**Background**

A university research group studies robots that travel by tumbling, as probes might on rough ground too broken for wheels. It needs an icosahedral rolling robot for its own experiments: an open cage that is rolled from within by a core hung in its middle. The group builds and repairs the robots itself, and changes them between test series.

**Goals**

- From any face it rests on, the robot can tip over any edge of that face, on dry stone and gravel.
- It covers at least 0.5 m a minute.
- It runs for 1 hour at an average of 12 W from what it carries.
- It works without any line to the ground. The operator can cut all drives from a distance, and loss of radio does the same.
- A failed drive unit can be changed with hand tools, without taking the rest of the core apart.

**Constraints**

- Volume: two robots a year.
- Size: at most 650 mm across in any direction, to fit the group's transport case.
- Mass: at most 3.5 kg.
- Supply: 11.1 V, charged by the group's present chargers through a four-way XH balance plug.
- Environment: outdoors, 0 to 40 °C, with dust and grit.
- Robustness: it survives a fall of 500 mm on to hard ground and can go on working.
- Cost: parts and bought units for one robot below 5,000 euros, without the group's own labour.

**Design reasoning**

**What it takes to tip an icosahedron**

I size the cage with 280 mm edges. The robot stands on three bolt tips, 279 mm from its centre, so the feet are about 294 mm apart. A step covers 294/√3 = 170 mm, and the tipping edge lies 85 mm from the centre.

- Moment to tip at 3.0 kg: 3.0 × 9.81 × 0.085 = 2.5 N m.
- Lift over the edge: 15.6 mm, or 3.0 × 9.81 × 0.0156 = 0.46 J.

**Shift the core, or throw it**

| Choice | Option | What the numbers say | Result |
|---|---|---|---|
| Tipping | Shift the core slowly | With half the mass in the core, it must move 170 mm, but the lines and springs round it leave it only 84 mm | Loses |
| | Throw it with stretched springs | Two springs wound in by 36 mm store 2 × ½(15 + 45) N × 0.036 m = 2.2 J, against 0.46 J of lift and the drums' drag | Chosen |
| Winches | One for each of 12 lines | Twice the motors, the dearest bought units | Loses on cost |
| | One for the two lines to each of six cage edges | Six motors | Chosen |
| Release | Let the motor pay out | 20 mm/s: the 76 mm of line that a throw draws out would take almost 4 s | Loses |
| | Clutch on the drum's shaft | One more unit that must carry 0.7 N m | Loses |
| | Swing the motor out of mesh | The gear teeth are the clutch | Chosen |

**A cage that lands on its bolts**

Thirty aluminium tubes, 12 × 1 × 252 mm, are bonded into twelve five-way corners. A tube buckles at about π² × 70,000 × 527/280² = 4.6 kN. Carbon tubes would save about 0.3 kg, which the mass limit doesn't ask for, and cost more.

Each bond has π × 12 × 22 = 829 mm². The 500 mm fall pulls with an estimated 750 N, or 0.9 MPa. Three closed wire ropes with turnbuckles run from eye bolt to eye bolt and draw the corners on to their tubes. The bolts' bare tips stand 3.8 mm proud of the nuts and grip the stone.

**Twelve lines, six drums**

Each line is a tension spring with a 0.8 mm braided cord. The spring gives 0.83 N/mm and pulls 15 N with the core centred, so at the full 48 mm of take-in it pulls 15 + 40 = 55 N. The cord breaks at 900 N.

Two lines load a drum with 110 N, or about 115 N with friction in the eyes. Late in the stroke the cord can climb to a second layer at 5.2 mm radius: 115 × 5.2 = 0.60 N m, plus 0.12 N m of drag. The 34:23 gears bring this to 0.49 N m at the motor, which is rated at 0.3 and peaks at 0.92 N m. That is above its rating at the end of wind-up, so its heat over an hour of steps has to be worked out.

The drum's two 684 bearings stand 23 mm apart. The one beside the gear carries about 22 N from the cords, which pull in nearly opposite directions, and 71 N from the overhung teeth, below the usual static rating of some 220 N.

**Letting go, and staying in mesh without power**

The motor hangs in a cradle. The gears' tips overlap by 1.6 mm, so the teeth part after 3.8° of swing, and a small servo gives about 5°. In mesh its crank rests 8° past dead centre on a stop. A sprung push rod holds the cradle there with about 23 N, against an estimated 14.5 N with which the teeth's load pushes back at that point. A power cut therefore can't fire the core. Taking the crank over centre needs an estimated 20 N mm of the servo's 60.

A released drum must not overrun. A wave spring presses a phenolic ring on the gear's dry face: 48 N × 0.3 × 8.6 mm = 0.12 N m. An absolute encoder on each drum keeps the line's length known while the motor is out of mesh.

**A core of plates, hubs and six bays**

Four six-sided plates and four hub blocks alternate round the core and leave six bays. Each winch is a complete module in its bay, held by four screws. A fender pushes slack springs clear of the release servo.

**Pieces for two robots a year**

No piece repays a mould. Sintered nylon gives the five-way corners and winch frames without tooling, which serves the cost aim. Faces that place gears are milled afterwards.

| Pieces | Material | Process and what it asks |
|---|---|---|
| Tubes | Aluminium 6063-T6 | Sawn, anodised; one length |
| Corners, hubs, caps, trays, fenders, cord guards, encoder cups | PA12 | Sintered; play at every fit |
| Winch frames | PA12 | Sintered; bearing seats, pivots and stops milled |
| Springs | Stainless 301 | Coiled closed, under initial tension |
| Three cell plates | Steel DC01 | Laser, bent, drilled, powder-coated; reliefs beside the arms |
| Board plate | PA12 | Sintered; lets the radio through |
| Cradle plates | Steel S235 | Laser, drilled, tapped, zinc-plated |
| Push rod | Stainless 301 strip | Laser, drilled in a jig |
| Pinion, gear shaft | Stainless 420 | Turned, hobbed, hardened |
| Drum | Aluminium 6061-T6 | Turned, drilled, tumbled so that no edge cuts the cord |
| Cradle bar, magnet holder | Brass | Turned |
| Pivot and crank sleeves | Stainless 303, phosphor bronze | Turned |
| Drag ring, cell pad | Phenolic, foam tape | Laser |
| Controller board | FR4 | Four layers |

Bought parts include the servos, encoders, bearings, cells, connectors, ceramic cord eyes, ropes, turnbuckles and screws.

**Power and leads**

Three 1.5 Ah cells in series hold 11.1 × 1.5 = 16.7 Wh. They lie behind the steel plates under nylon trays. One nine-core harness runs from each module to the board. No lead crosses from core to cage. Two transistors cut the winch and release rails on a stop command or loss of radio.

**Assembly and service**

1. Close all tubes and corners together in a spreading jig while the epoxy is wet.
2. Build the six modules on the bench.
3. Join plates and hubs, plug in the cells through an open bay, then fit the modules.
4. Pass the core through a face, tighten the edge ropes, hang the springs.

A module comes out by its plug, two cords and four screws.

**Check against the brief**

| Target | Verdict |
|---|---|
| Tips over any edge on stone and gravel | To be tested; it probably needs friction of about 0.6 at the bolt tips. The rear drum's drag takes 0.12 N m / 4.4 mm × 76 mm = 2.1 J, partly from the rear springs; what is left to tip with must first be worked out for each kind of step |
| 0.5 m a minute | To be tested; a full 122 mm cord stroke takes 6 s at no-load speed, and a step of about 10 s gives 1 m a minute |
| 1 h at 12 W | Met by capacity, 16.7 against 12 Wh; to be tested in the cold |
| No line to the ground; remote stop | No line: met. Stop: provided on both rails, to be tested |
| Drive unit changed with hand tools | Missed until wound springs can be let down safely; the module itself comes out by its plug, two cords and four screws |
| 650 mm | Met: 559 mm over the bolt tips |
| 3.5 kg | Met by estimate: 3.0 kg |
| 11.1 V, XH plug | Met; the charger is set to 1.5 A (1C) at most, as the 2 A fuses in the taps only blow on a fault |
| Outdoors, 0 to 40 °C, grit | To be tested; the core is open, so the group must still say whether it runs in rain |
| 500 mm fall | To be tested |
| 5,000 euros | Not costed: bought units and made pieces are still to be priced; six winches instead of twelve, aluminium tubes and tool-free nylon serve it |

Weak spots I accept, save the two marked open:

- On a smooth floor it skids instead of tipping.
- The drag works only in a narrow band, estimated at 0.10 to 0.13 N m, so each module is measured before it goes in. Open: if grit, heat or wear take it out of the band, the ring needs a shield or an adjustable spring.
- Creep of the nylon lowers the rod's 23 N, perhaps to 16 N. Even with no pull left, the teeth's 14.5 N would stretch the 70 N/mm rod by only 0.2 mm, and they part at about 1 mm.
- In a hard fall slack springs can strike the frames. Open: the blow has to be worked out, and the frames thickened if they don't bear it.

One hazard I don't accept: after a stop the springs can stay wound, and they must be let down before anyone reaches in. That need is missed: before release the robot must have a way to do it from outside the cage, even with a flat pack or a failed winch, and the model has none. A long hook, put in through a face to lift the crank back over dead centre, might serve, but it fires the core. Still to be worked out are the pull that a dead servo asks for, how hook and hand keep clear of the flying core, and how the operator sees that no spring is still wound.

design.py (build123d, millimetres) builds the pieces and their assembly, and ends with product, the parts list, where each made piece names the folder of its shop programs. Its other words: bodies: what moves as one, the first standing still; joins: how the copies of a body hold; joints: a tree, each at 0 in the pose drawn; flexible: thin and springy; stops: copies that meet at the end of a range; loops: pins that close a linkage; couples: gears, screws, belts and cables; rocks: how it rocks; cables: drawn only; order: each copy with the way it comes from, and how far; show: about six seconds of the product at work; slack: loose by nature, but captive; in_place: wound, tied or threaded where it sits; yearly: how many are made in a year; spec: the ratings, loads, sizes and flows of such a product; aside: pushed off its place meanwhile; drives: what moves each axis. Part 1 of 3:

FILE: design.py
"""Icosahedron rolling robot: a tube cage round a sprung core that six winches draw back and let fly."""

import math
from itertools import combinations

from build123d import *


# Cage
EDGE = 280  # corner to corner
TUBE_D = 12
TUBE_WALL = 1
SOCKET_D = 15
SOCKET_REACH = 36
SOCKET_BORE = 12.4
SOCKET_FLOOR = 14
CORNER_TOP = 3  # washer seat, above the corner's centre
CORNER_UNDER = 7  # eye bolt seat, below it
BOLT_D, BOLT_L = 4, 20
RING_R, RING_WIRE, RING_RISE = 5.5, 3, 7
WASHER_D, WASHER_T = 22, 1.2
ROPE_D = 1.2
BUCKLE_PINS = 104  # turnbuckle, pin to pin
BUCKLE_SHIFT = (-17, 10, 0)  # of each turnbuckle from the middle of its edge
THIMBLE_L = 27
COTTER_D, COTTER_WIRE, COTTER_Y = 11, 1, 5.6  # ring through each fork pin
LEAD_IN = 0.4

# Springs and lines
SPRING_D = 22
SPRING_WIRE = 2
SPRING_COILS = 21
SPRING_L, SPRING_FREE = 90, 84  # over the loops: as fitted, and close-wound
SPRING_TENSION = 10  # newtons wound into the closed coils; the throw counts on them
LOOP_KNEE, LOOP_WRAP = 3, 240  # loops of the coil's own size
LINK_L, LINK_R, FERRULE_AT = 44, 2.2, 33
CORD_D = 0.8  # twelve-strand UHMWPE braid that breaks at 900 N
CORD_IN, CORD_OUT = 48, 74  # strokes of a line; further in, the spring would touch the fender
CORD_TURNS = 5  # whole turns on the drum with the core centred; more than two stay at the end of the stroke
CORE_SHIFT = 84  # from the middle; a step takes 66 at most, and from 53 on a fender pushes the slack front spring aside
WIND_UP = (36, -29, -27, -26, -44, 36)  # what each winch takes off its two lines before a step
THROWN = (1, 5)  # the winches that then let go
RUN_OUT = 40  # how far past their middle length the rear lines have run when the throw ends

# Core plates
PLATE_OUT = 57  # outer face, from the core's centre
PLATE_SIDE = 31.4  # middle of the plate to its long edges
SHEET, BEND_R = 2, 2
ARM_IN, ARM_OUT = 24, 34.4  # along the long edge
RELIEF = 2  # beside each arm
TAB_END, TAB_SCREW_X = 3, 6.5  # from the bay's middle
RIB_H, RIB_FROM, RIB_TO, RIB_PLAY = 1, 27, 31, 0.2  # on the hub: it locates two tabs and the module
FLOOR = 51.5  # top of the tabs, from the core's centre
FOOT_X, FOOT_Y = 13.5, 29
FOOT_HOLE = 3.4
CELL_L, CELL_W, CELL_T, CELL_Y, CELL_LEAD_Y = 51.5, 34, 8, -3.5, -7
PAD_T, PAD_R = 1, 1.5
TRAY_WALL, TRAY_PLAY, CELL_SWELL = 0.8, 0.4, 0.8
TIE_W, TIE_T, TIE_PITCH = 2.5, 1, 18
XT_W, XT_H, XT_BODY, XT_NOSE, XT_SHROUD, XT_WALL = 10.2, 5.2, 8, 6, 12, 0.6  # XT30, with the sleeves over its solder cups
HOLSTER_AT, HOLSTER_TILT, HOLSTER_WALL, HOLSTER_DEPTH = (8.5, 5, -17), 20, 1, 3.5  # for the cell's plug, on the back of its tray
FUSE_D, FUSE_L = 2.4, 7.1
BALANCE_AT = (-6, 9)  # the balance lead's socket, on the back of the first tray
CHARGE_Y, CHARGE_LEGS, CHARGE_H = 29, 14, 6.1
CHARGE_MOUTH, CHARGE_PITCH = (12.6, 4.4, 6.5), 2.5  # wide, high and deep, for the JST XHP-4 plug
BOARD_WINDOWS = [[(1.5, 30), (-12, 13), (5, 2), (13, 11), (9, 19)], [(-12.5, 4.5), (-25, -13), (-7, -14), (2, -4)]]
BOARD_POSTS = [(-28.5, -4), (23, 8), (-2, -19.5), (-6, 32)]
SPARE_HOLES = [(6, 32), (10, -1.5), (-17, 14), (-31, -20.5)]
SMALL_HOLES = [(24.5, 1), (21, -4), (13.5, -17), (10.5, -22.5)]

# Hubs
HUB_UNDER, HUB_TOP = 46, 54.5  # from the core's centre
HUB_SIDE = 22.5
HUB_SCREW_R = 16
HUB_WINDOW = 8.5  # middle to the window's sides
CAP_T, CAP_LOBE, CAP_BLEND, CAP_SIDE = 3, 0.8, 0.7, 20
GUIDE_R, GUIDE_D, GUIDE_L = 16.5, 4, 3.6
CORD_WAY = 8

# Winch module: x across the bay, y along it, z out from the tabs
FRAME_T = 3
CHEEK_IN, CHEEK_OUT = 15, 18
PIVOT = (-7, 13.5)
LEAN = 19.5  # of the motor
MOTOR_W, MOTOR_H, MOTOR_D, MOTOR_NOSE = 20, 34, 23, 9.5
MOTOR_HOLES = [(8, 22.5), (-8, -7.5)]  # two of its 16 x 30 pattern
HORN_D, HORN_PCD, HORN_PILOT, PILOT_L, PILOT_PLAY = 16, 12, 5, 1.5, 0.04
CRADLE_T = 3
CRADLE_PIVOT, CRADLE_BAR = (-6, 24), (13.5, 24)  # from the motor's axis
CRADLE_SWING, CRADLE_FLOAT, BAR_SLOT = 8, 0.1, 3.6  # the float is to each side
SLEEVE_BORE, SLEEVE_D, SLEEVE_L, PIVOT_HOLE = 2.1, 3, 4, 3.1
BAR_D, BAR_JOURNAL, BAR_PLAY, BAR_NECK = 4.5, 3.7, 0.08, 2.9
BAR_THREAD, BAR_DRILL = 5, 7
MODULE, PINION_TEETH, GEAR_TEETH, GEAR_W = 0.8, 23, 34, 4
TOOTH_SHIFT, BACKLASH = 0.5, 0.12  # the shift is outward on the pinion and inward on the gear
MESH_ANGLE = 184.5  # from the motor's axis to the drum's, in the cradle
SHAFT_D, SHAFT_PLAY, SHAFT_COLLAR, COLLAR_PLAY = 4, 0.01, 5.4, 0.4
SHAFT_THREAD, SHAFT_DRILL = 5.5, 7  # M2.5, for the magnet's holder
BEARING_D, BEARING_W, BEARING_X, BEARING_GRIP, HANGER_R = 9, 4, 9.5, 0.08, 6.8  # 684
DRUM_D, DRUM_FLANGE, DRUM_BAY, DRUM_RIB, DRUM_HALF = 8, 16, 5.7, 3, 8
DRUM_PIN_D, DRUM_PIN_L = 1.5, 12  # ISO 8752
DRUM_PIN_TEETH = 6.5  # from the mesh to the pin, where it has a free way out at both ends
KNOT_HOLE_D, KNOT_HOLE_R, CORD_HOLE_D = 2.5, 5.5, 1.2
KNOT_DEPTH, POINT_ANGLE = 1.6, 118
GUARD_GAP, GUARD_WALL, GUARD_HALF, GUARD_TONGUE = 0.35, 1.2, 8.45, 2.4
CORD_PIN, CORD_PIN_D, CORD_PIN_L, CORD_PIN_HOLE = (-13.9, -9.8), 3, 22, 2.9  # from the motor's axis
DRAG_D, DRAG_T, DRAG_BOSS, DRAG_FLATS = 20, 1.5, 14.6, 12
WAVE_D, WAVE_BORE, WAVE_L = 19.5, 15.2, 2.7  # as fitted; it is 6.3 long when free
WAVE_T, WAVE_TURNS, WAVES = 0.28, 3, 4
MAGNET_D, MAGNET_T, MAGNET_PLAY = 6, 2.5, 0.1
HOLDER_FLATS, HOLDER_D, HOLDER_NECK, HOLDER_FLOOR, HOLDER_POCKET = 8, 8.8, 0.5, 0.8, 2.3
STUD_D, STUD_PITCH, STUD_L, STUD_RELIEF_D, STUD_RELIEF = 2.5, 0.45, 4.7, 1.9, 1.5
ENCODER_D, ENCODER_T, ENCODER_GAP = 11, 2.5, 0.8
CUP_BORE, CUP_PILOT, CUP_PILOT_L, CUP_PLAY = 9.8, 11.4, 1.2, 0.2  # the encoder's cup
CUP_EARS, CUP_SCREW_R, CUP_EAR_R, CUP_EAR_T = (92, 305), 9, 3, 2.4
PLUG_W, PLUG_H, PLUG_L, PLUG_AT = 4.6, 8, 7, (-1.5, 7.6)  # the module's socket, on its left cheek
LEAD_X, LEAD_Z, LEAD_CLIPS = -17.7, -2, (-5, 11)  # the way of its leads under that cheek
HARNESS_D, HARNESS_Y = 2.6, 16.5
SERVO_L, SERVO_W, SERVO_NOSE, SERVO_EARS = 17, 8.4, 4.2, 20.6
SERVO_AXIS, SERVO_X = (31, 9.2), -0.8
SADDLE_X, SADDLE_W = 2.5, 15  # the servo's tail lies on it, so that the rod's pull can't twist the ears
CRANK, CRANK_TURN, CRANK_EYE, CRANK_TIP = 4, 72, 2.5, 1.5
CRANK_T, HORN_SEAT = 2.4, 1.4  # the horn's thickness, and the recess for its screw
CRANK_OVER = 8  # past dead centre in mesh, where the rod draws the crank on to its stop
PIN_BORE, PIN_D, PIN_L = 1.7, 2.4, 1.6
ROD_T, ROD_W, CRANK_X = 0.8, 1.2, -8.6
ROD_BOW, ROD_STRETCH = 4.6, 0.5  # it is a spring of 70 N/mm, and so much shorter than it sits
FENDER_D, FENDER_X, FENDER_AXIS, FENDER_KNEE = 4, 12.6, (39.9, 12.8), (16.3, 37.2, 6.4)
FENDER_OUT, FENDER_HEEL, FENDER_TOE, FENDER_H, FENDER_SEAT = 19.4, 24, 35.5, 6.5, 2  # its feet

# Controller board
BOARD_T, BOARD_SIDE, BOARD_TIP, STANDOFF = 1.6, 27.5, 38.5, 6
WINCH_SOCKETS = [(5, -5.4 + 6.7 * k) for k in range(6)]
POWER_SOCKET, POWER_PITCH = (5, -12), 5

# Where the leads pass each other in the middle of the core
HARNESS_WAYS = [(4, -16, -9), (22, -12, -11), (10, -9, 2), (7, -18, 12), (20, -3, -13), (6, 11, 11)]
PACK_WAYS = [(-1, -4, -3), (0, 2, 3), (2, 4, 2), (-4, 0, -2)]
TAP_WAYS = [(7, -12, -2), (-10, -7, -1), (-20, -1, 6), (-3, -8, 2)]


def polar(r, angle, centre=(0, 0)):
    return centre[0] + r * math.cos(math.radians(angle)), centre[1] + r * math.sin(math.radians(angle))


def heading(start, end):
    return math.degrees(math.atan2(end[1] - start[1], end[0] - start[0]))


def turned(point, angle, centre=(0, 0)):
    return polar(math.hypot(*point), heading((0, 0), point) + angle, centre)


def frame(z, y, origin=(0, 0, 0)):
    return Plane(origin, x_dir=Vector(y).cross(Vector(z)), z_dir=z).location


def spot(place, *point):
    return (place * Pos(*point)).position


def way(place, *direction):
    return spot(place, *direction) - place.position


# Sizes that follow from those above
PHI = (1 + math.sqrt(5)) / 2
SOCKET_ANGLE = math.degrees(math.atan(PHI))  # from the corner's inward axis
STEP = math.degrees(math.acos(math.sqrt(5) / 3))  # from face to face
BAY_ANGLE = math.degrees(math.atan(math.sqrt(2)))  # from a bay to a plate or a hub
BAY_SIN, BAY_COS = math.sin(math.radians(BAY_ANGLE)), math.cos(math.radians(BAY_ANGLE))
TUBE_L = EDGE - 2 * SOCKET_FLOOR
COIL_R = (SPRING_D - SPRING_WIRE) / 2
COIL_Z = SPRING_D / 2 + COIL_R  # from the spring's end to its first coil
COIL_L = SPRING_L - 2 * COIL_Z
TRAY_L, TRAY_W = (size + 2 * (TRAY_PLAY + TRAY_WALL) for size in (CELL_L, CELL_W))
TRAY_H = PAD_T + CELL_T + CELL_SWELL + TRAY_WALL
CELL_STACK = SHEET + TRAY_H
ARM_ROOT = PLATE_SIDE - SHEET - BEND_R
ARM_DROP = (PLATE_OUT * BAY_COS + PLATE_SIDE * BAY_SIN - FLOOR) / BAY_COS
TAB_ANGLE = 90 - BAY_ANGLE
TAB_KNEE = PLATE_OUT * BAY_SIN - PLATE_SIDE * BAY_COS - ARM_DROP * BAY_SIN  # from the bay's middle
MOTOR_AXIS = turned(CRADLE_PIVOT, LEAN + 180, PIVOT)
BAR_AXIS = turned(CRADLE_BAR, LEAN, MOTOR_AXIS)
DRUM_AXIS = polar(MODULE * (PINION_TEETH + GEAR_TEETH) / 2, LEAN + MESH_ANGLE, MOTOR_AXIS)
CRANK_ANGLE = heading(BAR_AXIS, SERVO_AXIS) - CRANK_OVER
CRANK_PIN = polar(CRANK, CRANK_ANGLE, SERVO_AXIS)
ROD_ANGLE = heading(BAR_AXIS, CRANK_PIN)
ROD_L = math.dist(BAR_AXIS, CRANK_PIN) - ROD_STRETCH - (BAR_PLAY + CRANK_EYE - PIN_D) / 2  # free
ROD_X = CRANK_X - PIN_L / 2
CRANK_STOP = CRANK_PIN[1] - CRANK_TIP
HORN_FACE = CRANK_X - SERVO_X
EAR_HOLES = [SERVO_NOSE - SERVO_L / 2 + s * SERVO_EARS / 2 for s in (-1, 1)]
HORN_X = MOTOR_D / 2 + CRADLE_T
PINION_D, GEAR_D = MODULE * (PINION_TEETH + 2 + 2 * TOOTH_SHIFT), MODULE * (GEAR_TEETH + 2 - 2 * TOOTH_SHIFT)
RATIO = GEAR_TEETH / PINION_TEETH
THRUST_X = HORN_X + SLEEVE_L - CRADLE_FLOAT  # the faces under the pivot screws' heads
BAR_ARM, BAR_ANGLE = math.dist(PIVOT, BAR_AXIS), heading(PIVOT, BAR_AXIS)
MESH_STOP = polar(BAR_ARM, BAR_ANGLE + math.degrees((BAR_SLOT - SLEEVE_D) / 2 / BAR_ARM), PIVOT)  # the slot's end that sets the gears' centre distance
BEARING_OUT = BEARING_X + BEARING_W
HANGER_X = BEARING_X - 1
COLLAR_X = BEARING_OUT + COLLAR_PLAY
WAVE_X = CHEEK_IN - DRAG_T - WAVE_L
HOLDER_L = HOLDER_NECK + HOLDER_FLOOR + HOLDER_POCKET
MAGNET_X = BEARING_OUT + HOLDER_NECK + HOLDER_FLOOR
ENCODER_X = MAGNET_X + MAGNET_T + ENCODER_GAP
CUP_L = ENCODER_X + ENCODER_T - BEARING_OUT
CUP_SCREWS = [polar(CUP_SCREW_R, angle) for angle in CUP_EARS]
PLUG_X = -CHEEK_OUT - PLUG_W / 2
DRUM_BAYS = [side * (DRUM_RIB + DRUM_BAY) / 2 for side in (-1, 1)]
KNOT_POINT = KNOT_HOLE_D / 2 / math.tan(math.radians(POINT_ANGLE / 2))
DRUM_ANGLE = LEAN + MESH_ANGLE - 360 * DRUM_PIN_TEETH / GEAR_TEETH
GUARD_R = DRUM_FLANGE / 2 + GUARD_GAP + GUARD_WALL
WIND_R = (DRUM_D + CORD_D) / 2
PIN_AXIS = turned(CORD_PIN, LEAN, MOTOR_AXIS)
PIN_WRAP_R = (CORD_PIN_D + CORD_D) / 2
NEAR_EYE = turned((HUB_TOP + CAP_T - GUIDE_L, -GUIDE_R), 90 + BAY_ANGLE, (0, -FLOOR))
CORD_LEAVE = [(heading(DRUM_AXIS, to) - math.degrees(math.acos((WIND_R - r) / math.dist(DRUM_AXIS, to)))) % 360 for to, r in ((PIN_AXIS, PIN_WRAP_R), (NEAR_EYE, 0))]
TURN_IN, TURN_OUT = (round(math.degrees(cord / WIND_R) * RATIO) for cord in (CORD_IN, CORD_OUT))  # of the motor
UP = (Align.CENTER, Align.CENTER, Align.MIN)
DOWN = (Align.CENTER, Align.CENTER, Align.MAX)
OVER = Rot(180, 0, 0)
HOLSTER = Pos(HOLSTER_AT) * Rot(0, 180 + HOLSTER_TILT, 0)  # it points at the empty middle of the core


def across(x, at=(0, 0), angle=0):
    """A place in a module whose z runs across the bay."""
    return Plane.YZ.location * Pos(*at, x) * Rot(0, 0, angle)


def bay_in_hub(k):
    """Where the k-th module lies, seen from the top of a hub block."""
    return Rot(0, 0, 120 * k) * Pos(0, 0, -HUB_TOP) * frame((0, BAY_SIN, BAY_COS), (0, -BAY_COS, BAY_SIN)) * Pos(0, 0, FLOOR)


def bay_in_plate(k):
    """Where the k-th module lies, seen from the outer face of a plate."""
    return Rot(0, 0, 30 + 120 * k) * Pos(0, 0, -PLATE_OUT) * frame((BAY_SIN, 0, BAY_COS), (0, -1, 0)) * Pos(0, 0, FLOOR)


# Cage

def make_tube():
    with BuildPart() as tube:
        Cylinder(TUBE_D / 2, TUBE_L)
        Hole(TUBE_D / 2 - TUBE_WALL)
    return tube.part


def make_corner():
    sockets = [Rot(0, 0, 72 * k) * Rot(0, 180 - SOCKET_ANGLE, 0) for k in range(5)]
    with BuildPart() as corner:
        with Locations(*sockets):
            with Locations((0, 0, 1)):
                Cylinder(SOCKET_D / 2, SOCKET_REACH - 1, align=UP)
        with Locations((0, 0, CORNER_TOP)):
            Cylinder(SOCKET_D / 2 + 1, CORNER_TOP + CORNER_UNDER, align=DOWN)
        split(bisect_by=Plane.XY.offset(CORNER_TOP), keep=Keep.BOTTOM)
        with Locations(*[s * Pos(0, 0, SOCKET_REACH) for s in sockets]):
            CounterSinkHole(SOCKET_BORE / 2, SOCKET_BORE / 2 + LEAD_IN, SOCKET_REACH - SOCKET_FLOOR, 90)
        with Locations((0, 0, -CORNER_UNDER)):
            Cylinder(RING_R + RING_WIRE / 2 + 0.2, RING_RISE + 1, align=DOWN, mode=Mode.SUBTRACT)  # seat of the eye bolt
        Hole(BOLT_D / 2 + 0.25)
    return corner.part


def make_eye_bolt():
    with BuildPart() as bolt:
        Cylinder(BOLT_D / 2, BOLT_L, align=UP)
        chamfer(bolt.edges().sort_by(Axis.Z)[-1], 0.5)
        Cylinder(4, 2, align=DOWN)
        with Locations(Pos(0, 0, -RING_RISE) * Rot(90, 0, 0) * Rot(0, 0, 90)):
            Torus(RING_R, RING_WIRE / 2)
    return bolt.part


def make_washer():
    with BuildPart() as washer:
        Cylinder(WASHER_D / 2, WASHER_T, align=UP)
        Hole(BOLT_D / 2 + 0.15)
    return washer.part


def make_hexagon(flats, height, thread):
    with BuildPart() as nut:
        Cylinder(0.59 * flats, height, align=UP)
        chamfer(nut.edges().filter_by(GeomType.CIRCLE), 0.08 * flats)
        with BuildSketch():
            RegularPolygon(flats / 2, 6, major_radius=False)
        extrude(amount=height, mode=Mode.INTERSECT)
        Hole(thread / 2)
    return nut.part


def make_turnbuckle():
    half = BUCKLE_PINS / 2
    with BuildPart() as buckle:
        Cylinder(2.8, 56)
        chamfer(buckle.edges().filter_by(GeomType.CIRCLE), 0.7)
        Cylinder(2, BUCKLE_PINS - 20)
        with Locations(Rot(0, 90, 0)):
            Hole(0.8)  # for the tommy bar
        for end in (Rot(0, 0, 0), Rot(180, 0, 0)):
            with BuildSketch(Plane(end * Pos(0, 0, 29))):
                RegularPolygon(3, 6, major_radius=False)
            extrude(amount=2.5)  # lock nut
            with BuildSketch(Plane(end * Pos(0, 0, half - 4) * Rot(90, 0, 0))):
                SlotOverall(15, 7, rotation=90)
            extrude(amount=4.5, both=True)  # fork
            with Locations(end * Pos(0, 0, half - 7)):
                Box(8, 5.4, 12, align=UP, mode=Mode.SUBTRACT)
            with Locations(end * Pos(0, 0, half) * Rot(90, 0, 0)):
                with Locations((0, 0, 4.5)):
                    Cylinder(1.5, 12, align=DOWN)  # pin
                    Cylinder(2.6, 1.5, align=UP)
                with Locations(Pos(0, 0, -COTTER_Y) * Rot(90, 0, 0)):
                    Cylinder(0.8, 4, mode=Mode.SUBTRACT)
    return buckle.part


def make_cotter_ring():
    # Its two turns are drawn as one
    with BuildPart() as ring:
        Torus((COTTER_D - COTTER_WIRE) / 2, COTTER_WIRE / 2)
    return ring.part


def make_thimble_eye():
    with BuildPart() as eye:
        with BuildSketch(Plane.XZ):
            with Locations((0, 2.3)):
                Circle(5)
            Polygon((4.5, 4.4), (1, 14), (-1, 14), (-4.5, 4.4), align=None)
            with Locations((0, 2.3)):
                Circle(3.8, mode=Mode.SUBTRACT)
            Polygon((3.3, 4), (0, 11), (-3.3, 4), align=None, mode=Mode.SUBTRACT)
        extrude(amount=1.2, both=True)
        with Locations((0, 0, 13)):
            Cylinder(1.1, 8, align=UP)  # the rope and its tail
        with Locations((0, 0, THIMBLE_L)):
            Cylinder(2, 7, align=DOWN)  # swaged sleeve
    return eye.part


def make_link():
    # The rope's two ends overlap in the ferrule; it is drawn endless
    with BuildPart() as link:
        with BuildLine(Plane.YZ) as rope:
            Line((LINK_R, 0), (LINK_R, LINK_L))
            CenterArc((0, LINK_L), LINK_R, 0, 180)
            Line((-LINK_R, LINK_L), (-LINK_R, 0))
            CenterArc((0, 0), LINK_R, 180, 180)
        with BuildSketch(Plane.XY):
            with Locations((0, LINK_R)):
                Circle(ROPE_D / 2)
        sweep(path=rope.line)
    return link.part


def make_ferrule():
    with BuildPart() as ferrule:
        Cylinder(1.4, 7)
        Hole(ROPE_D / 2)
    return ferrule.part


def make_spring():
    knee = math.degrees(LOOP_KNEE / COIL_R)
    with BuildPart() as spring:
        with BuildLine() as wire:
            start = Plane((0, 0, COIL_Z), x_dir=(*polar(1, knee), 0), z_dir=(0, 0, 1))
            coil = Helix(COIL_L / (SPRING_COILS - knee / 180), COIL_L, COIL_R, mode=Mode.PRIVATE).moved(start.location)
            add(coil)
            for side, tip in ((-1, 0), (1, 1)):
                at = lambda x, z: Vector(x, 0, SPRING_L / 2 + side * (COIL_L / 2 + z))
                loop = [at(*polar(COIL_R, k * LOOP_WRAP / 2, (0, COIL_R))) for k in range(3)]
                Bezier(coil @ tip, coil @ tip + (coil % tip) * side * LOOP_KNEE / 2, at(COIL_R, LOOP_KNEE / 2), at(COIL_R, LOOP_KNEE))
                Line(at(COIL_R, LOOP_KNEE), loop[0])
                ThreePointArc(*loop)
        path = wire.wire()
        with BuildSketch(Plane(path @ 0, z_dir=path % 0)):
            Circle(SPRING_WIRE / 2)
        sweep(path=path)
    return spring.part


# Core frame

def plate_outline(arm_end):
    """Corners of a plate whose six arms end so far from its middle."""
    notch = ARM_IN - RELIEF
    half = [(PLATE_SIDE, notch), (ARM_ROOT - SHEET / 2, notch), (ARM_ROOT - SHEET / 2, ARM_IN), (arm_end, ARM_IN), (arm_end, ARM_OUT)]
    half += [(ARM_ROOT, ARM_OUT)] * (arm_end > ARM_ROOT)
    side = [(x, -y) for x, y in half[::-1]] + half
    return [turned(p, 30 + 120 * k) for k in range(3) for p in side]


def cell_plate_cuts():
    with BuildSketch() as cuts:
        with Locations(*[(k * TIE_PITCH, CELL_Y + s * (TRAY_W + TIE_T) / 2) for k in (-1, 0, 1) for s in (-1, 1)]):
            RectangleRounded(TIE_W + 2, 2, 0.5)
        with Locations(*[(s * (TRAY_L + TIE_T) / 2, CELL_Y) for s in (-1, 1)]):
            RectangleRounded(2, TIE_W + 2, 0.5)
        with Locations(*[(s * CHARGE_LEGS / 2, CHARGE_Y) for s in (-1, 1)]):
            RectangleRounded(2, 8, 0.5)
        with Locations((0, CHARGE_Y)):
            SlotOverall(6, 2)  # for the balance leads
        with BuildSketch(mode=Mode.PRIVATE) as windows:  # the cell's pad shows through these
            Polygon((10, -15), (24, -11), (11, -5), align=None)
            Polygon((-10, -15), (-11, -5), (-24, -11), align=None)
            Polygon((-8, -2), (4, 0), (-5, 7), align=None)
            fillet(windows.vertices(), 1)
        add(windows.sketch)
        with Locations(*[(s * x, y) for x, y in ((13, 20), (9, 13), (20, -3.5)) for s in (-1, 1)]):
            Circle(1)
        for s in (-1, 1):
            with Locations((s * 33, -14), (s * 28, -20)):
                SlotOverall(4.5, 2, rotation=-s * 30)
    return cuts.sketch


def board_plate_cuts():
    with BuildSketch() as cuts:
        for window in BOARD_WINDOWS:
            Polygon(*window, align=None)
        fillet(cuts.vertices(), 1.5)
        with Locations(*BOARD_POSTS):
            Circle(1.45)
        with Locations(*SPARE_HOLES):
            Circle(2)
        with Locations(*SMALL_HOLES):
            Circle(0.75)
        with Locations((17.5, -9.5), (31, -13), (20, -20)):
            SlotOverall(7, 2, rotation=-30)
    return cuts.sketch


def make_plate(cuts):
    """A six-sided plate; each arm bends in by 90 degrees and ends in a tab that lies in its bay."""
    knee = (PLATE_SIDE, -ARM_DROP)
    with BuildSketch() as arm:
        with BuildLine():
            FilletPolyline((ARM_ROOT - 1, -SHEET / 2), (PLATE_SIDE - SHEET / 2, -SHEET / 2),
                           (knee[0] - SHEET / 2, knee[1] - SHEET / 2 * math.tan(math.radians(TAB_ANGLE / 2))),
                           polar(SHEET / 2, 180 + TAB_ANGLE, polar(TAB_KNEE - TAB_END, -BAY_ANGLE, knee)), radius=BEND_R + SHEET / 2)
        trace(line_width=SHEET)
    with BuildPart() as plate:
        with BuildSketch():
            Polygon(*plate_outline(ARM_ROOT), align=None)
            add(cuts, mode=Mode.SUBTRACT)
        extrude(amount=-SHEET)
        for k in range(3):
            for start in (ARM_IN, -ARM_OUT):
                with BuildSketch(Plane(Rot(0, 0, 30 + 120 * k) * Plane.XZ.offset(start).location)):
                    add(arm.sketch)
                extrude(amount=ARM_OUT - ARM_IN)
        with Locations(*[bay_in_plate(k) * Pos(FOOT_X, s * FOOT_Y, 0) for k in range(3) for s in (-1, 1)]):
            Hole(FOOT_HOLE / 2, SHEET + 1)
        with Locations(*[bay_in_plate(k) * Pos(TAB_SCREW_X, s * FOOT_Y, 0) for k in range(3) for s in (-1, 1)]):
            Hole(1.1, SHEET + 1)
            Cone(1.1, 2, 0.9, align=DOWN, mode=Mode.SUBTRACT)  # countersink
    return plate.part


def make_cell_plate():
    return make_plate(cell_plate_cuts())


def make_board_plate():
    return make_plate(board_plate_cuts())


def hub_outline(bay_side):
    with BuildSketch() as outline:
        RegularPolygon(HUB_SIDE, 3, major_radius=False, rotation=90)
        RegularPolygon(bay_side, 3, major_radius=False, rotation=270, mode=Mode.INTERSECT)
        fillet(outline.vertices(), 2)
        with BuildSketch(mode=Mode.PRIVATE) as window:
            RegularPolygon(HUB_WINDOW, 3, major_radius=False, rotation=90)
            fillet(window.vertices(), 4.5)
        add(window.sketch, mode=Mode.SUBTRACT)
    return outline.sketch


def make_hub_block():
    lug, tab, rib = 4.3, -SHEET, TAB_END - RIB_PLAY
    with BuildPart() as block:
        extrude(hub_outline(27), amount=HUB_UNDER - HUB_TOP)
        for k in range(3):
            with BuildSketch(Plane(bay_in_hub(k) * Pos(0, FOOT_Y, tab))):
                SlotCenterToCenter(2 * FOOT_X, 2 * lug)
            extrude(amount=-7)
        split(bisect_by=Plane.XY, keep=Keep.BOTTOM)
        for k in range(3):
            with Locations(bay_in_hub(k)):
                with Locations((0, FOOT_Y, tab)):
                    Box(60, 30, 10, align=UP, mode=Mode.SUBTRACT)  # seat of the tabs
                with Locations((0, ARM_IN - 5, 0)):
                    Box(60, 10, 24, mode=Mode.SUBTRACT)  # way in for the module
                with Locations((0, FOOT_Y, tab - 3)):
                    Box(CORD_WAY, 26, 12, align=DOWN, mode=Mode.SUBTRACT)
                with Locations(Rot(0, 0, 180) * across(CHEEK_IN - 0.6, DRUM_AXIS)):
                    Cylinder(GEAR_D / 2 + 0.8, GEAR_W + 2, align=UP, mode=Mode.SUBTRACT)  # room for the drum's gear
                with Locations(*[(s * FOOT_X, FOOT_Y, tab) for s in (-1, 1)]):
                    Hole(2, 5.8)  # M3 insert
                with Locations(*[(s * TAB_SCREW_X, FOOT_Y, tab) for s in (-1, 1)]):
                    Hole(0.8, 6.6)
            with BuildSketch(Plane(bay_in_hub(k) * Plane.XZ.offset(-RIB_TO).location)):
                Polygon((-rib, tab - 2), (rib, tab - 2), (rib, RIB_H - LEAD_IN), (rib - LEAD_IN, RIB_H), (LEAD_IN - rib, RIB_H), (-rib, RIB_H - LEAD_IN), align=None)
            extrude(amount=RIB_TO - RIB_FROM)
        with PolarLocations(HUB_SCREW_R, 3, 30):
            Hole(2.5, 7.5)  # M4 insert
        with PolarLocations(GUIDE_R, 3, 90):
            Hole(GUIDE_D / 2 + 0.5)
    return block.part


def make_hub_cap():
    with BuildPart() as cap:
        extrude(hub_outline(CAP_SIDE), amount=CAP_T)
        with BuildSketch(Plane.XY.offset(CAP_T)):
            with PolarLocations(HUB_SCREW_R, 3, 30):
                Trapezoid(21, 11, 65, rotation=90)
            add(hub_outline(CAP_SIDE), mode=Mode.INTERSECT)
        extrude(amount=CAP_LOBE)
        fillet(cap.edges().group_by(Axis.Z)[-1], CAP_BLEND)
        with PolarLocations(HUB_SCREW_R, 3, 30):
            Hole(2.25)
        with PolarLocations(GUIDE_R, 3, 90):
            Hole(GUIDE_D / 2 + 0.15)
    return cap.part


def make_guide_eye():
    with BuildPart() as eye:
        Cylinder(GUIDE_D / 2, GUIDE_L, align=DOWN)
        Cylinder(GUIDE_D / 2 + 0.7, 0.8, align=UP)
        Hole(1.1)
        fillet(eye.edges().filter_by(GeomType.CIRCLE).group_by(SortBy.RADIUS)[0], 0.7)
    return eye.part


def make_cell():
    with BuildPart() as cell:
        Box(CELL_L, CELL_W, CELL_T, align=DOWN)
        fillet(cell.edges(), 1.5)
    return cell.part


def pad_outline():
    with BuildSketch() as outline:
        RectangleRounded(CELL_L, CELL_W, PAD_R)
    return outline.sketch


def make_cell_pad():
    with BuildPart() as pad:
        extrude(pad_outline(), amount=PAD_T)
    return pad.part


def make_cell_tray():
    """It shields the pouch from the gears and takes the pull of the ties; its rim stands on the plate."""
    half = XT_W / 2 + HOLSTER_WALL
    holster = [(p.X, p.Z) for p in (spot(HOLSTER, x, 0, z) for x, z in ((-half, 0), (-half, HOLSTER_DEPTH), (half, HOLSTER_DEPTH), (half, 0)))]
    with BuildPart(mode=Mode.PRIVATE) as room:
        Box(TRAY_L - 2 * TRAY_WALL, TRAY_W - 2 * TRAY_WALL, TRAY_H - TRAY_WALL, align=DOWN)
        fillet(room.edges().filter_by_position(Axis.Z, -TRAY_H, -1), 1.9)
    with BuildPart() as tray:
        Box(TRAY_L, TRAY_W, TRAY_H, align=DOWN)
        fillet(tray.edges().filter_by_position(Axis.Z, -TRAY_H, -1), 1.9 + TRAY_WALL)
        with BuildSketch(Plane.XZ.offset(-HOLSTER_AT[1])):
            Polygon(*holster, (holster[-1][0], -TRAY_H), (holster[0][0], -TRAY_H), align=None)
        extrude(amount=XT_H / 2 + HOLSTER_WALL, both=True)
        chamfer(tray.faces().sort_by(Axis.Z)[0].edges(), 0.6)
        with BuildSketch(Plane(HOLSTER)):
            add(xt_outline(-0.1))
        extrude(amount=XT_BODY, mode=Mode.SUBTRACT)
        with Locations((HOLSTER_AT[0] + 3, HOLSTER_AT[1], -TRAY_H - 0.5)):
            Box(XT_W + 4, 2, 2 * XT_BODY, align=DOWN, mode=Mode.SUBTRACT)  # the leads are laid in from the side
        add(room.part, mode=Mode.SUBTRACT)
        with Locations((TRAY_L / 2, CELL_LEAD_Y, 0)):
            Box(7, 7, TRAY_H, align=DOWN, mode=Mode.SUBTRACT)  # open to the rim, so that the tray drops over the leads
    return tray.part


def xt_outline(inset):
    """The section of an XT30 plug: two corners at its minus end are cut off as a key."""
    with BuildSketch() as outline:
        Rectangle(XT_W - 2 * inset, XT_H - 2 * inset)
        chamfer(outline.vertices().group_by(Axis.X)[-1], 1.5 - 0.6 * inset)
    return outline.sketch


def make_cell_plug():
    """Its back lies on z = 0, and its live contacts lie deep in the nose."""
    with BuildPart() as plug:
        extrude(xt_outline(0), amount=XT_BODY)
        extrude(xt_outline(XT_WALL - 0.02), amount=XT_BODY + XT_NOSE)
        with Locations(*[(s * POWER_PITCH / 2, 0, XT_BODY + XT_NOSE) for s in (-1, 1)]):
            Hole(1, XT_NOSE)
    return plug.part


def make_pack_socket():
    """Its mouth lies on z = 0."""
    with BuildPart() as socket:
        extrude(xt_outline(0), amount=XT_SHROUD)
        extrude(xt_outline(XT_WALL), amount=XT_NOSE + 0.2, mode=Mode.SUBTRACT)
        with Locations(*[(s * POWER_PITCH / 2, 0, 1) for s in (-1, 1)]):
            Cylinder(1, XT_NOSE, align=UP)
    return socket.part


def make_tie(span, depth):
    """A cable tie drawn round a plate and a cell's tray, with its head outside."""
    with BuildPart() as tie:
        with BuildSketch(Plane.XZ):
            RectangleRounded(span + 2 * TIE_T, depth + 2 * TIE_T, TIE_T + 0.2)
            RectangleRounded(span, depth, 0.2, mode=Mode.SUBTRACT)
        extrude(amount=TIE_W / 2, both=True)
        with BuildSketch(Plane((span / 2 + TIE_T, 0, depth / 2))):
            RectangleRounded(5, 4.7, 1)
        extrude(amount=3.6)
    return tie.part


def make_charge_socket():
    wide, high, deep = CHARGE_MOUTH
    with BuildPart() as socket:
        Box(CHARGE_LEGS + 2, 9, CHARGE_H, align=UP)
        fillet(socket.edges().filter_by(Axis.Z), 1)
        with Locations(Pos(0, 4.5 - deep, CHARGE_H / 2) * Rot(-90, 0, 0)):
            Box(wide, high, deep, align=UP, mode=Mode.SUBTRACT)
            with Locations(*[(s * 1.5 * CHARGE_PITCH, -CHARGE_H / 2, deep) for s in (-1, 1)]):
                Box(1.2, 2, 4, align=DOWN, mode=Mode.SUBTRACT)  # for the plug's keys
            with GridLocations(CHARGE_PITCH, 0, 4, 1):
                Box(0.64, 0.64, deep - 1.5, align=UP)
        with Locations(*[(s * CHARGE_LEGS / 2, 0) for s in (-1, 1)]):
            Box(1.6, 7, SHEET + 1, align=DOWN)
    return socket.part


def board_outline():
    half = (BOARD_SIDE - BOARD_TIP / 2) / math.cos(math.radians(30))
    return [turned((s * half, BOARD_TIP), 120 * k) for k in range(3) for s in (1, -1)]


def make_board():
    with BuildPart() as board:
        with BuildSketch():
            Polygon(*board_outline(), align=None)
            with Locations(*BOARD_POSTS):
                Circle(1.35, mode=Mode.SUBTRACT)
        extrude(amount=BOARD_T)
    return board.part


# Winch module

def make_winch_frame():
    back = turned((-MOTOR_W / 2 - 2.3, 0), LEAN, MOTOR_AXIS)
    wall = [polar(h, 90 + LEAN, polar(-t, LEAN, back)) for t, h in ((0, 13), (0, 24), (2, 24), (2, 14))]
    tilted = lambda p, angle: turned((p[0] - PIVOT[0], p[1] - PIVOT[1]), angle, PIVOT)
    slot = [MESH_STOP, tilted(BAR_AXIS, CRADLE_SWING)]
    inner, outer = (SERVO_AXIS[0] + y for y in EAR_HOLES)
    saddle, well = SERVO_AXIS[1] - SERVO_W / 2, (-10.4, 19.6)
    top, stop = SERVO_AXIS[1] + 2.8, CRANK_PIN[0]
    with BuildSketch() as cheek:
        with Locations(PIVOT):
            Circle(5)
        with Locations(BAR_AXIS, slot[1]):
            Circle(3.8)
        Polygon((-16, 0), (ARM_IN - 0.5, 0), (ARM_IN - 0.5, FRAME_T), (18, 15), align=None)
        make_hull()
        split(bisect_by=Plane.XZ, keep=Keep.BOTTOM)
        with Locations(PIVOT):
            Circle(PIVOT_HOLE / 2, mode=Mode.SUBTRACT)
        with BuildLine(mode=Mode.PRIVATE) as arc:
            RadiusArc(*slot, -BAR_ARM)
        SlotArc(arc.edge(), BAR_SLOT, mode=Mode.SUBTRACT)  # its ends stop the swing
    with BuildSketch() as pin_lug:
        with Locations(DRUM_AXIS):
            Circle(HANGER_R - 1)
        with Locations(PIN_AXIS):
            Circle(3.3)
        make_hull()
    with BuildPart() as body:
        with BuildSketch():
            RectangleRounded(2 * CHEEK_OUT - 1, 2 * (FOOT_Y + 4.5), 4)
            with Locations((0, sum(well) / 2)):
                Rectangle(2 * CHEEK_IN, well[1] - well[0], mode=Mode.SUBTRACT)
            Polygon((-6, -16.5), (0, -26), (6, -16.5), align=None, mode=Mode.SUBTRACT)
            with GridLocations(2 * FOOT_X, 2 * FOOT_Y, 2, 2):
                Circle(FOOT_HOLE / 2, mode=Mode.SUBTRACT)
            with Locations((12, well[1])):
                SlotOverall(8.4, 3, rotation=90, mode=Mode.SUBTRACT)  # the release servo's lead is laid in from the well
        extrude(amount=FRAME_T)
        for x in (CHEEK_IN, -CHEEK_OUT):
            with BuildSketch(Plane.YZ.offset(x)):
                add(cheek.sketch)
            extrude(amount=CHEEK_OUT - CHEEK_IN)
        for x in (CHEEK_OUT, -THRUST_X):
            with BuildSketch(Plane(across(x, PIVOT))):
                Circle(2.8)
                Circle(PIVOT_HOLE / 2, mode=Mode.SUBTRACT)
            extrude(amount=THRUST_X - CHEEK_OUT)
        with BuildSketch(Plane.YZ):
            Polygon(*wall, align=None)
        extrude(amount=CHEEK_IN, both=True)
        for x in (HANGER_X, -BEARING_OUT):
            with BuildSketch(Plane.YZ.offset(x)):  # hangers of the drum
                with Locations(DRUM_AXIS):
                    Circle(HANGER_R)
                Polygon(polar(HANGER_R - 0.1, 180, DRUM_AXIS), polar(HANGER_R - 0.1, 0, DRUM_AXIS), (well[0], 0), (-20, 0), align=None)
                Polygon((-24, FRAME_T), wall[3], wall[2], align=None)  # gusset
            extrude(amount=BEARING_OUT - HANGER_X)
        for x in (HANGER_X, -WAVE_X):
            with BuildSketch(Plane.YZ.offset(x)):
                add(pin_lug.sketch)
            extrude(amount=WAVE_X - HANGER_X)
        with Locations(across(HANGER_X, DRUM_AXIS), across(-WAVE_X, DRUM_AXIS)):  # seats of the drag spring and of the guard's two ends
            Cylinder(DRAG_D / 2 + 0.6, WAVE_X - HANGER_X, align=UP)
        with Locations(across(WAVE_X, DRUM_AXIS)):
            Cylinder(DRAG_D / 2 + 0.4, WAVE_L + DRAG_T, align=UP, mode=Mode.SUBTRACT)
            Cylinder(DRAG_BOSS / 2, WAVE_L - 1, align=UP)
        with BuildSketch(Plane(across(WAVE_X, DRUM_AXIS))):
            add(drag_boss(0))
        extrude(amount=WAVE_L + DRAG_T - 0.5)
        with BuildSketch(Plane(across(-BEARING_OUT, DRUM_AXIS))):  # seat of the encoder's cup
            add(cup_outline())
        extrude(amount=BEARING_OUT - HANGER_X)
        with BuildSketch(Plane.YZ):  # saddle of the cord guard
            Polygon((-18, -8), (well[0], -8), (well[0], 0), (-18, 0), align=None)
            with Locations(DRUM_AXIS):
                Circle(GUARD_R + 0.1, mode=Mode.SUBTRACT)
                Rectangle(GUARD_TONGUE + 0.3, 2 * (GUARD_R + GUARD_TONGUE + 0.3), mode=Mode.SUBTRACT)
        extrude(amount=HANGER_X, both=True)
        for place in [*(Pos(LEAD_X, y, LEAD_Z) * Rot(90, 0, 0) for y in LEAD_CLIPS), Pos(PLUG_X, HARNESS_Y, 1) * Rot(0, 0, -90)]:
            with BuildSketch(Plane(place)):  # clips for the leads
                Circle(2.6)
                Circle(1.6, mode=Mode.SUBTRACT)
                with Locations((0, -2)):
                    Rectangle(1.4, 4, mode=Mode.SUBTRACT)
            extrude(amount=1, both=True)
        with Locations((-CHEEK_OUT, PLUG_AT[0], PLUG_AT[1] - PLUG_H / 2)):
            Box(3, PLUG_L, 1, align=DOWN)  # ledge for the socket
        with Locations((SADDLE_X, (well[1] + FOOT_Y + 4.5) / 2, 0)):
            Box(SADDLE_W, FOOT_Y + 4.5 - well[1], saddle, align=UP)
        with BuildSketch(Plane.YZ.offset(SERVO_X)):  # posts for the release servo's ears
            Polygon((well[1], 1), (well[1], saddle), (inner + 1.6, saddle), (inner + 1.6, top), (inner - 2, top), (inner - 2, 8.5), (18.2, 1), align=None)
            Polygon((FOOT_Y + 4.5, 0), (outer + 2.1, 6), FENDER_AXIS, (outer - 1.6, top), (outer - 1.6, saddle), (FOOT_Y + 4.5, saddle), align=None)
            with Locations((inner, SERVO_AXIS[1]), (outer, SERVO_AXIS[1])):
                Circle(0.65, mode=Mode.SUBTRACT)
            with Locations(FENDER_AXIS):
                SlotCenterPoint((0, FENDER_D), (0, 0), FENDER_D + 0.2, mode=Mode.SUBTRACT)  # the outer post backs the fender
        extrude(amount=5)
        with BuildSketch(Plane.YZ.offset(CRANK_X)):  # stop of the crank
            Polygon((stop - 2, 1), (FOOT_Y + 4.5, 1), (stop + 1.2, FRAME_T), (stop + 1.2, CRANK_STOP), (stop - 2, CRANK_STOP), align=None)
        extrude(amount=CRANK_T)
        with Locations(((SERVO_X + CHEEK_IN) / 2, inner + 0.4, top)):
            Box(CHEEK_IN - SERVO_X, 2.4, 2, align=UP)
        with BuildSketch(Plane.YZ.offset(CHEEK_IN - 0.8)):  # arch over the pinion
            with Locations(MOTOR_AXIS, tilted(MOTOR_AXIS, CRADLE_SWING)):
                Circle(PINION_D / 2 + 0.8)
        extrude(amount=5, mode=Mode.SUBTRACT)
        with Locations((0, RIB_FROM + 1, 0), (0, RIB_PLAY - RIB_FROM - 6, 0)):  # grooves for the hubs' ribs; the second ends at its rib
            Box(2 * TAB_END, 12, RIB_H + RIB_PLAY, align=UP, mode=Mode.SUBTRACT)
        with BuildSketch(Plane.YZ.offset(-CHEEK_IN)):
            Polygon((-8, 4), (9, 4), (7, 13), align=None)
            with Locations((inner, SERVO_AXIS[1])):
                Circle(2.4)  # for the driver
        extrude(amount=-5, mode=Mode.SUBTRACT)
        for side in (across(BEARING_OUT, DRUM_AXIS), across(-BEARING_OUT, DRUM_AXIS) * Rot(180, 0, 0)):
            with Locations(side):
                CounterSinkHole((BEARING_D - BEARING_GRIP) / 2, BEARING_D / 2 + LEAD_IN, BEARING_W, 90)
                Hole(BEARING_D / 2 - 0.8, BEARING_W + 1.5)
        with Locations(across(-BEARING_OUT, DRUM_AXIS)):
            add(make_ring(CUP_BORE, CUP_PILOT, CUP_PILOT_L, DOWN))  # pilot of the cup
            with Locations(*CUP_SCREWS):
                Cylinder(1.5, BEARING_OUT - HANGER_X, align=UP, mode=Mode.SUBTRACT)  # M2 insert
        with Locations(across(0, PIN_AXIS)):
            Hole(CORD_PIN_HOLE / 2, CORD_PIN_L / 2)
    return body.part


def make_fender():
    """A bow under two of the module's screws. It pushes a slack spring aside before this reaches the servo and its crank."""
    leg = [(FENDER_KNEE[0], FOOT_Y + 2, FENDER_KNEE[2]), FENDER_KNEE, (FENDER_X, *FENDER_AXIS)]
    with BuildPart() as fender:
        with Locations(*[(s * (FENDER_X + FENDER_OUT) / 2, (FENDER_HEEL + FENDER_TOE) / 2, FRAME_T) for s in (-1, 1)]):
            Box(FENDER_OUT - FENDER_X, FENDER_TOE - FENDER_HEEL, FENDER_H, align=UP)
        fillet(fender.edges().filter_by_position(Axis.Z, FRAME_T + 1, FRAME_T + FENDER_H), 0.7)
        with BuildLine() as bow:
            FilletPolyline(*leg, *[(-x, y, z) for x, y, z in leg[::-1]], radius=3)
        with BuildSketch(Plane(bow.wire() @ 0, z_dir=bow.wire() % 0)):
            Circle(FENDER_D / 2)
        sweep(path=bow.wire())
        with Locations(*[(s * FOOT_X, FOOT_Y, FRAME_T + FENDER_SEAT) for s in (-1, 1)]):
            Cylinder(3, FENDER_SEAT, align=DOWN)
            Cylinder(3.1, FENDER_H, align=UP, mode=Mode.SUBTRACT)
            Hole(FOOT_HOLE / 2)
    return fender.part


def cup_outline():
    with BuildSketch() as outline:
        Circle(HANGER_R)
        for screw in CUP_SCREWS:
            SlotCenterPoint(Vector(screw) / 2, screw, 2 * CUP_EAR_R)
    return outline.sketch


def make_encoder_cup():
    """It carries the encoder, and comes off with two screws. The face on the frame lies on z = 0."""
    with BuildPart() as cup:
        extrude(cup_outline(), amount=-CUP_EAR_T)
        Cylinder(HANGER_R, CUP_L, align=DOWN)
        Hole(CUP_BORE / 2)
        CounterSinkHole((CUP_PILOT + CUP_PLAY) / 2, (CUP_PILOT + CUP_PLAY) / 2 + 0.3, CUP_PILOT_L + 0.3, 90)
        with Locations(Pos(0, 0, -CUP_L) * OVER):
            CounterSinkHole((ENCODER_D + CUP_PLAY) / 2, (ENCODER_D + CUP_PLAY) / 2 + 0.3, ENCODER_T, 90)
        with Locations(*CUP_SCREWS):
            Hole(1.2)
    return cup.part


def make_magnet_holder():
    """Its stud screws into the shaft's end, on z = 0, and the drag spring draws its neck against the bearing. Brass keeps the magnet's field out of the shaft."""
    r, relief = STUD_D / 2, STUD_RELIEF_D / 2
    with BuildPart() as holder:
        with BuildSketch(Plane.XZ):
            Polygon((0, -STUD_L), (r - 0.3, -STUD_L), (r, 0.3 - STUD_L), (r, -STUD_RELIEF), (relief, -STUD_RELIEF), (relief, 0), (SHAFT_COLLAR / 2, 0),
                    (SHAFT_COLLAR / 2, HOLDER_NECK), (HOLDER_D / 2, HOLDER_NECK), (HOLDER_D / 2, HOLDER_L), (0, HOLDER_L), align=None)
        revolve(axis=Axis.Z)
        with BuildSketch():
            RegularPolygon(HOLDER_FLATS / 2, 6, major_radius=False)
        extrude(amount=STUD_L + HOLDER_L, both=True, mode=Mode.INTERSECT)
        with Locations((0, 0, HOLDER_L)):
            Hole((MAGNET_D + MAGNET_PLAY) / 2, HOLDER_POCKET)
    return holder.part


def drag_boss(play):
    """Its two flats keep the drag ring from turning."""
    with BuildSketch() as outline:
        Circle((DRAG_BOSS + play) / 2)
        Rectangle(DRAG_FLATS + play, DRAG_D, mode=Mode.INTERSECT)
    return outline.sketch


def drag_outline():
    with BuildSketch() as outline:
        Circle(DRAG_D / 2)
        add(drag_boss(0.4), mode=Mode.SUBTRACT)
    return outline.sketch


def make_drag_ring():
    with BuildPart() as ring:
        extrude(drag_outline(), amount=DRAG_T)
    return ring.part

def make_drag_spring():
    # Its turns are drawn as closed rings, with the outer crests pressed into seat and drag ring
    with BuildPart(mode=Mode.PRIVATE) as flank:
        for part in (0, 1 / 3, 2 / 3, 1):
            with BuildSketch(Plane(Rot(0, 0, 180 * part / WAVES) * Plane.XZ.location)):
                with Locations(((WAVE_D + WAVE_BORE) / 4, part * WAVE_L / WAVE_TURNS)):
                    Rectangle((WAVE_D - WAVE_BORE) / 2, WAVE_T)
        loft()
    with BuildPart() as turn:
        with PolarLocations(0, WAVES):
            add(flank.part)
        mirror(about=Plane.XZ)
    with BuildPart() as spring:
        with Locations(*[Pos(0, 0, k * WAVE_L / WAVE_TURNS) * Rot(0, 0, 180 * k / WAVES) for k in range(WAVE_TURNS)]):
            add(turn.part)
    return spring.part


def make_cord_guard():
    """A sleeve all round the drum, closer to its flanges than a cord is thick, with a slot for each cord. It also props the hangers against the drag spring."""
    pin = (PIN_AXIS[0] - DRUM_AXIS[0], PIN_AXIS[1] - DRUM_AXIS[1])
    with BuildPart() as guard:
        with BuildSketch():
            Circle(GUARD_R)
            with Locations((0, GUARD_R)):
                RectangleRounded(GUARD_TONGUE, 2 * GUARD_TONGUE, 0.5)
        extrude(amount=GUARD_HALF, both=True)
        chamfer(guard.faces().filter_by(Axis.Z).edges(), LEAD_IN)
        with Locations(pin):
            add(make_dowel(6.4, GUARD_HALF, LEAD_IN))
            Hole(CORD_PIN_D / 2 + 0.1)
        Hole(GUARD_R - GUARD_WALL)
        with Locations(Rot(0, 0, DRUM_ANGLE) * Rot(0, 90, 0)):
            Hole(DRUM_PIN_D / 2 + 0.4)  # through both walls: the drum's pin is punched in at one and out at the other
        with Locations(*[Rot(0, 0, angle) * Pos(WIND_R + CORD_D / 2, GUARD_R, z) for angle, z in zip(CORD_LEAVE, DRUM_BAYS)]):
            Box(3 * CORD_D, GUARD_R, DRUM_BAY - 0.4, mode=Mode.SUBTRACT)
    return guard.part


def make_encoder():
    with BuildPart() as encoder:
        Cylinder(ENCODER_D / 2, ENCODER_T, align=UP)
        chamfer(encoder.edges().filter_by(GeomType.CIRCLE), 0.2)
    return encoder.part


def plug_nose(play):
    """One corner is cut off as a key."""
    w, h = (PLUG_W - 1.4 + play) / 2, (PLUG_H - 1.4 + play) / 2
    with BuildSketch() as outline:
        Polygon((-w, -h), (w, -h), (w, h - 1), (w - 1, h), (-w, h), align=None)
    return outline.sketch


def make_module_socket():
    """Its mouth lies on z = 0."""
    with BuildPart() as socket:
        Box(PLUG_W, PLUG_H, PLUG_L, align=DOWN)
        extrude(plug_nose(0), amount=-4, mode=Mode.SUBTRACT)
    return socket.part


def make_module_plug():
    with BuildPart() as plug:
        Box(PLUG_W - 0.6, PLUG_H, 4, align=UP)
        extrude(plug_nose(0.04), amount=-3.8)  # a friction fit; its latch is left off
    return plug.part


def make_motor_case():
    with BuildPart() as case:
        with BuildSketch():
            with Locations((0, MOTOR_H / 2 - MOTOR_NOSE)):
                RectangleRounded(MOTOR_W, MOTOR_H, 1)
        extrude(amount=MOTOR_D / 2, both=True)
        with Locations((0, 0, MOTOR_D / 2)):
            Hole(HORN_D / 2 + 0.1, 1.6)
        with Locations(*[(s * x, y, z) for x, y in MOTOR_HOLES for s in (-1, 1) for z in (MOTOR_D / 2, 6 - MOTOR_D / 2)]):
            Cylinder(1, 6, align=DOWN, mode=Mode.SUBTRACT)
        with Locations((0, -MOTOR_NOSE - 1.5, 5)):
            Box(4, 3, 9)  # bus socket with its keyed plug
    return case.part


def make_motor_horn():
    with BuildPart() as horn:
        Cylinder(HORN_D / 2, CRADLE_T + 1.5, align=DOWN)
        CounterSinkHole(HORN_PILOT / 2, HORN_PILOT / 2 + 0.3, PILOT_L + 0.5, 90)
        with PolarLocations(HORN_PCD / 2, 4):
            Hole(1)
    return horn.part


def cradle_outline():
    side = MOTOR_W / 2 + 1.3
    with BuildSketch() as outline:
        Polygon((-side, -side), (side, -side), (side, 19), (CRADLE_BAR[0] + 3.2, 21.5), (CRADLE_BAR[0] + 3.2, 27.2), (-side, 27.2), align=None)
        corners = outline.vertices()
        fillet(corners.group_by(Axis.Y)[0].sort_by(Axis.X)[-1], side)
        fillet([v for v in outline.vertices() if v.Y > 27 or v.X < 0.1 - side], 3)
        Circle(HORN_D / 2 + 0.3, mode=Mode.SUBTRACT)
    return outline.sketch


def make_cradle_plate(side):
    """The face on the motor lies on z = 0, the countersunk one toward side."""
    with BuildPart() as plate:
        extrude(cradle_outline(), amount=CRADLE_T, dir=(0, 0, side))
        with Locations(CRADLE_PIVOT):
            Hole(1)  # M2
        with Locations(CRADLE_BAR):
            Hole(1.1)
        with Locations(*[Pos(x, y, side * CRADLE_T) * Rot(90 - 90 * side, 0, 0) for x, y in MOTOR_HOLES]):
            CounterSinkHole(1.1, 2.25, CRADLE_T, 90)
    return plate.part


def make_right_cradle_plate():
    return make_cradle_plate(1)


def make_left_cradle_plate():
    return make_cradle_plate(-1)


def make_cradle_bar():
    with BuildPart() as bar:
        Cylinder((BAR_JOURNAL - BAR_PLAY) / 2, BAR_NECK, align=UP)
        with Locations((0, 0, BAR_NECK)):
            Cylinder(BAR_D / 2, MOTOR_D - BAR_NECK, align=UP)
        with Locations((0, 0, MOTOR_D), Rot(180, 0, 0)):
            Hole(1, BAR_THREAD)  # M2
            Hole(0.8, BAR_DRILL)
    return bar.part


def make_pivot_sleeve():
    return make_ring(SLEEVE_BORE, SLEEVE_D, SLEEVE_L)


def make_crank_sleeve():
    return make_ring(PIN_BORE, PIN_D, PIN_L)


def rod_outline():
    """Two eyes and a bow, which dips toward the frame."""
    with BuildSketch() as outline:
        Circle(3.1)
        with BuildLine(mode=Mode.PRIVATE) as bow:
            ThreePointArc((0, 0), (ROD_L / 2, -ROD_BOW), (ROD_L, 0))
        SlotArc(bow.edge(), ROD_W)
        with Locations((ROD_L, 0)):
            Circle(2.3)
        fillet([v for v in outline.vertices() if v.Y < -0.1], 0.8)
    return outline.sketch


def make_push_rod():
    with BuildPart() as rod:
        extrude(rod_outline(), amount=ROD_T)
        Hole(BAR_JOURNAL / 2)
        with Locations((ROD_L, 0)):
            Hole(CRANK_EYE / 2)
    return rod.part


def gear_outline(teeth, shift):
    """Involute teeth of 20 degrees, the first on the x axis."""
    pitch_r, pressure = MODULE * teeth / 2, math.radians(20)
    base, root, tip = pitch_r * math.cos(pressure), pitch_r + (shift - 1.25) * MODULE, pitch_r + (shift + 1) * MODULE
    thickness = MODULE * (math.pi / 2 + 2 * shift * math.tan(pressure)) - BACKLASH
    unrolled = lambda r: math.degrees(math.sqrt(r * r - base * base) / base - math.acos(base / r))
    half = lambda r: math.degrees(thickness / 2 / pitch_r) + unrolled(pitch_r) - unrolled(max(r, base))
    radii = [root + (tip - root) * k / 6 for k in range(7)]
    with BuildSketch() as outline:
        with BuildLine():
            for k in range(teeth):
                angle = 360 * k / teeth
                rise, fall = ([polar(r, angle + s * half(r)) for r in radii] for s in (-1, 1))
                Spline(*rise)
                RadiusArc(rise[-1], fall[-1], -tip)
                Spline(*fall[::-1])
                RadiusArc(fall[0], polar(root, angle + 360 / teeth - half(root)), -root)
        make_face()
    return outline.sketch


def make_pinion():
    face = CHEEK_IN - HORN_X
    with BuildPart() as pinion:
        with BuildSketch(Plane.XY.offset(face)):
            add(gear_outline(PINION_TEETH, TOOTH_SHIFT))
        extrude(amount=GEAR_W)
        Cylinder(HORN_D / 2, face, align=UP)
        Cylinder((HORN_PILOT - PILOT_PLAY) / 2, PILOT_L, align=DOWN)
        chamfer(pinion.edges().sort_by(Axis.Z)[0], 0.3)
        with Locations((0, 0, face + GEAR_W)):
            with PolarLocations(HORN_PCD / 2, 4):
                CounterSinkHole(1.1, 2.25, counter_sink_angle=90)
    return pinion.part


def make_gear_shaft():
    r = (SHAFT_D - SHAFT_PLAY) / 2
    with BuildPart() as shaft:
        with BuildSketch(Plane.XZ):
            Polygon((0, -BEARING_OUT), (r - 0.3, -BEARING_OUT), (r, 0.3 - BEARING_OUT), (r, COLLAR_X), (SHAFT_COLLAR / 2, COLLAR_X), (SHAFT_COLLAR / 2, CHEEK_IN), (0, CHEEK_IN), align=None)
        revolve(axis=Axis.Z)
        with Locations(Pos(0, 0, -BEARING_OUT) * OVER):
            Hole(STUD_D / 2, SHAFT_THREAD)
            Hole((STUD_D - STUD_PITCH) / 2, SHAFT_DRILL)
        with BuildSketch(Plane.XY.offset(CHEEK_IN)):
            add(gear_outline(GEAR_TEETH, -TOOTH_SHIFT))
        extrude(amount=GEAR_W)
        with Locations(Rot(0, 90, 0)):
            Hole(DRUM_PIN_D / 2)
    return shaft.part


def make_drum():
    """Each cord passes the middle rib and is knotted in a pocket on its far side; both mouths of its hole are coned."""
    with BuildPart() as drum:
        Cylinder(DRUM_FLANGE / 2, 2 * DRUM_HALF)
        with BuildSketch(Plane.XZ):
            with Locations(*[(DRUM_FLANGE / 2, z) for z in DRUM_BAYS]):
                Rectangle(DRUM_FLANGE - DRUM_D, DRUM_BAY)
        revolve(axis=Axis.Z, mode=Mode.SUBTRACT)
        with Locations((0, 0, DRUM_HALF)):
            CounterSinkHole(SHAFT_D / 2, SHAFT_D / 2 + 0.3, counter_sink_angle=90)
        with Locations(Rot(0, 90, 0)):
            Hole(DRUM_PIN_D / 2)
        for hole in (Pos(0, -KNOT_HOLE_R, 0), Rot(180, 0, 0) * Pos(0, -KNOT_HOLE_R, 0)):
            with Locations(hole):
                Hole(CORD_HOLE_D / 2)
            with Locations(hole * Pos(0, 0, DRUM_RIB / 2 - KNOT_DEPTH), hole * Rot(180, 0, 0) * Pos(0, 0, DRUM_RIB / 2)):
                Cylinder(KNOT_HOLE_D / 2, 2 * DRUM_HALF, align=UP, mode=Mode.SUBTRACT)
                Cone(0, KNOT_HOLE_D / 2, KNOT_POINT, align=DOWN, mode=Mode.SUBTRACT)
    return drum.part


def make_servo_case():
    """Output along -z, the backs of the ears on z = 0."""
    middle = SERVO_NOSE - SERVO_L / 2
    with BuildPart() as case:
        with BuildSketch(Plane.XY.offset(-4)):
            with Locations((middle, 0)):
                RectangleRounded(SERVO_L, SERVO_W, 0.6)
        extrude(amount=15)
        with BuildSketch():
            with Locations((middle, 0)):
                SlotOverall(SERVO_EARS + 3.6, 5)
            with Locations(*[(x, 0) for x in EAR_HOLES]):
                Circle(0.9, mode=Mode.SUBTRACT)
        extrude(amount=-1)
        with Locations((0, 0, -4)):
            Cylinder(SERVO_W / 2 - 0.3, 1.2, align=DOWN)
        with Locations((0, 0, -5.2)):
            Cylinder(1.85, 2, align=UP, mode=Mode.SUBTRACT)
    return case.part


def make_servo_horn():
    face = HORN_FACE
    with BuildPart() as horn:
        with BuildSketch(Plane.XY.offset(face)):
            Circle(2.8)
            with Locations((CRANK, 0)):
                Circle(CRANK_TIP)
            make_hull()
            with Locations((CRANK, 0)):
                Circle(0.8, mode=Mode.SUBTRACT)
        extrude(amount=CRANK_T)
        with Locations((0, 0, face + CRANK_T)):
            Cylinder(1.8, 2.1, align=UP)  # the output spline, drawn with the horn
        with Locations(Pos(0, 0, face) * Rot(180, 0, 0)):
            CounterBoreHole(0.8, 1.75, HORN_SEAT)
    return horn.part
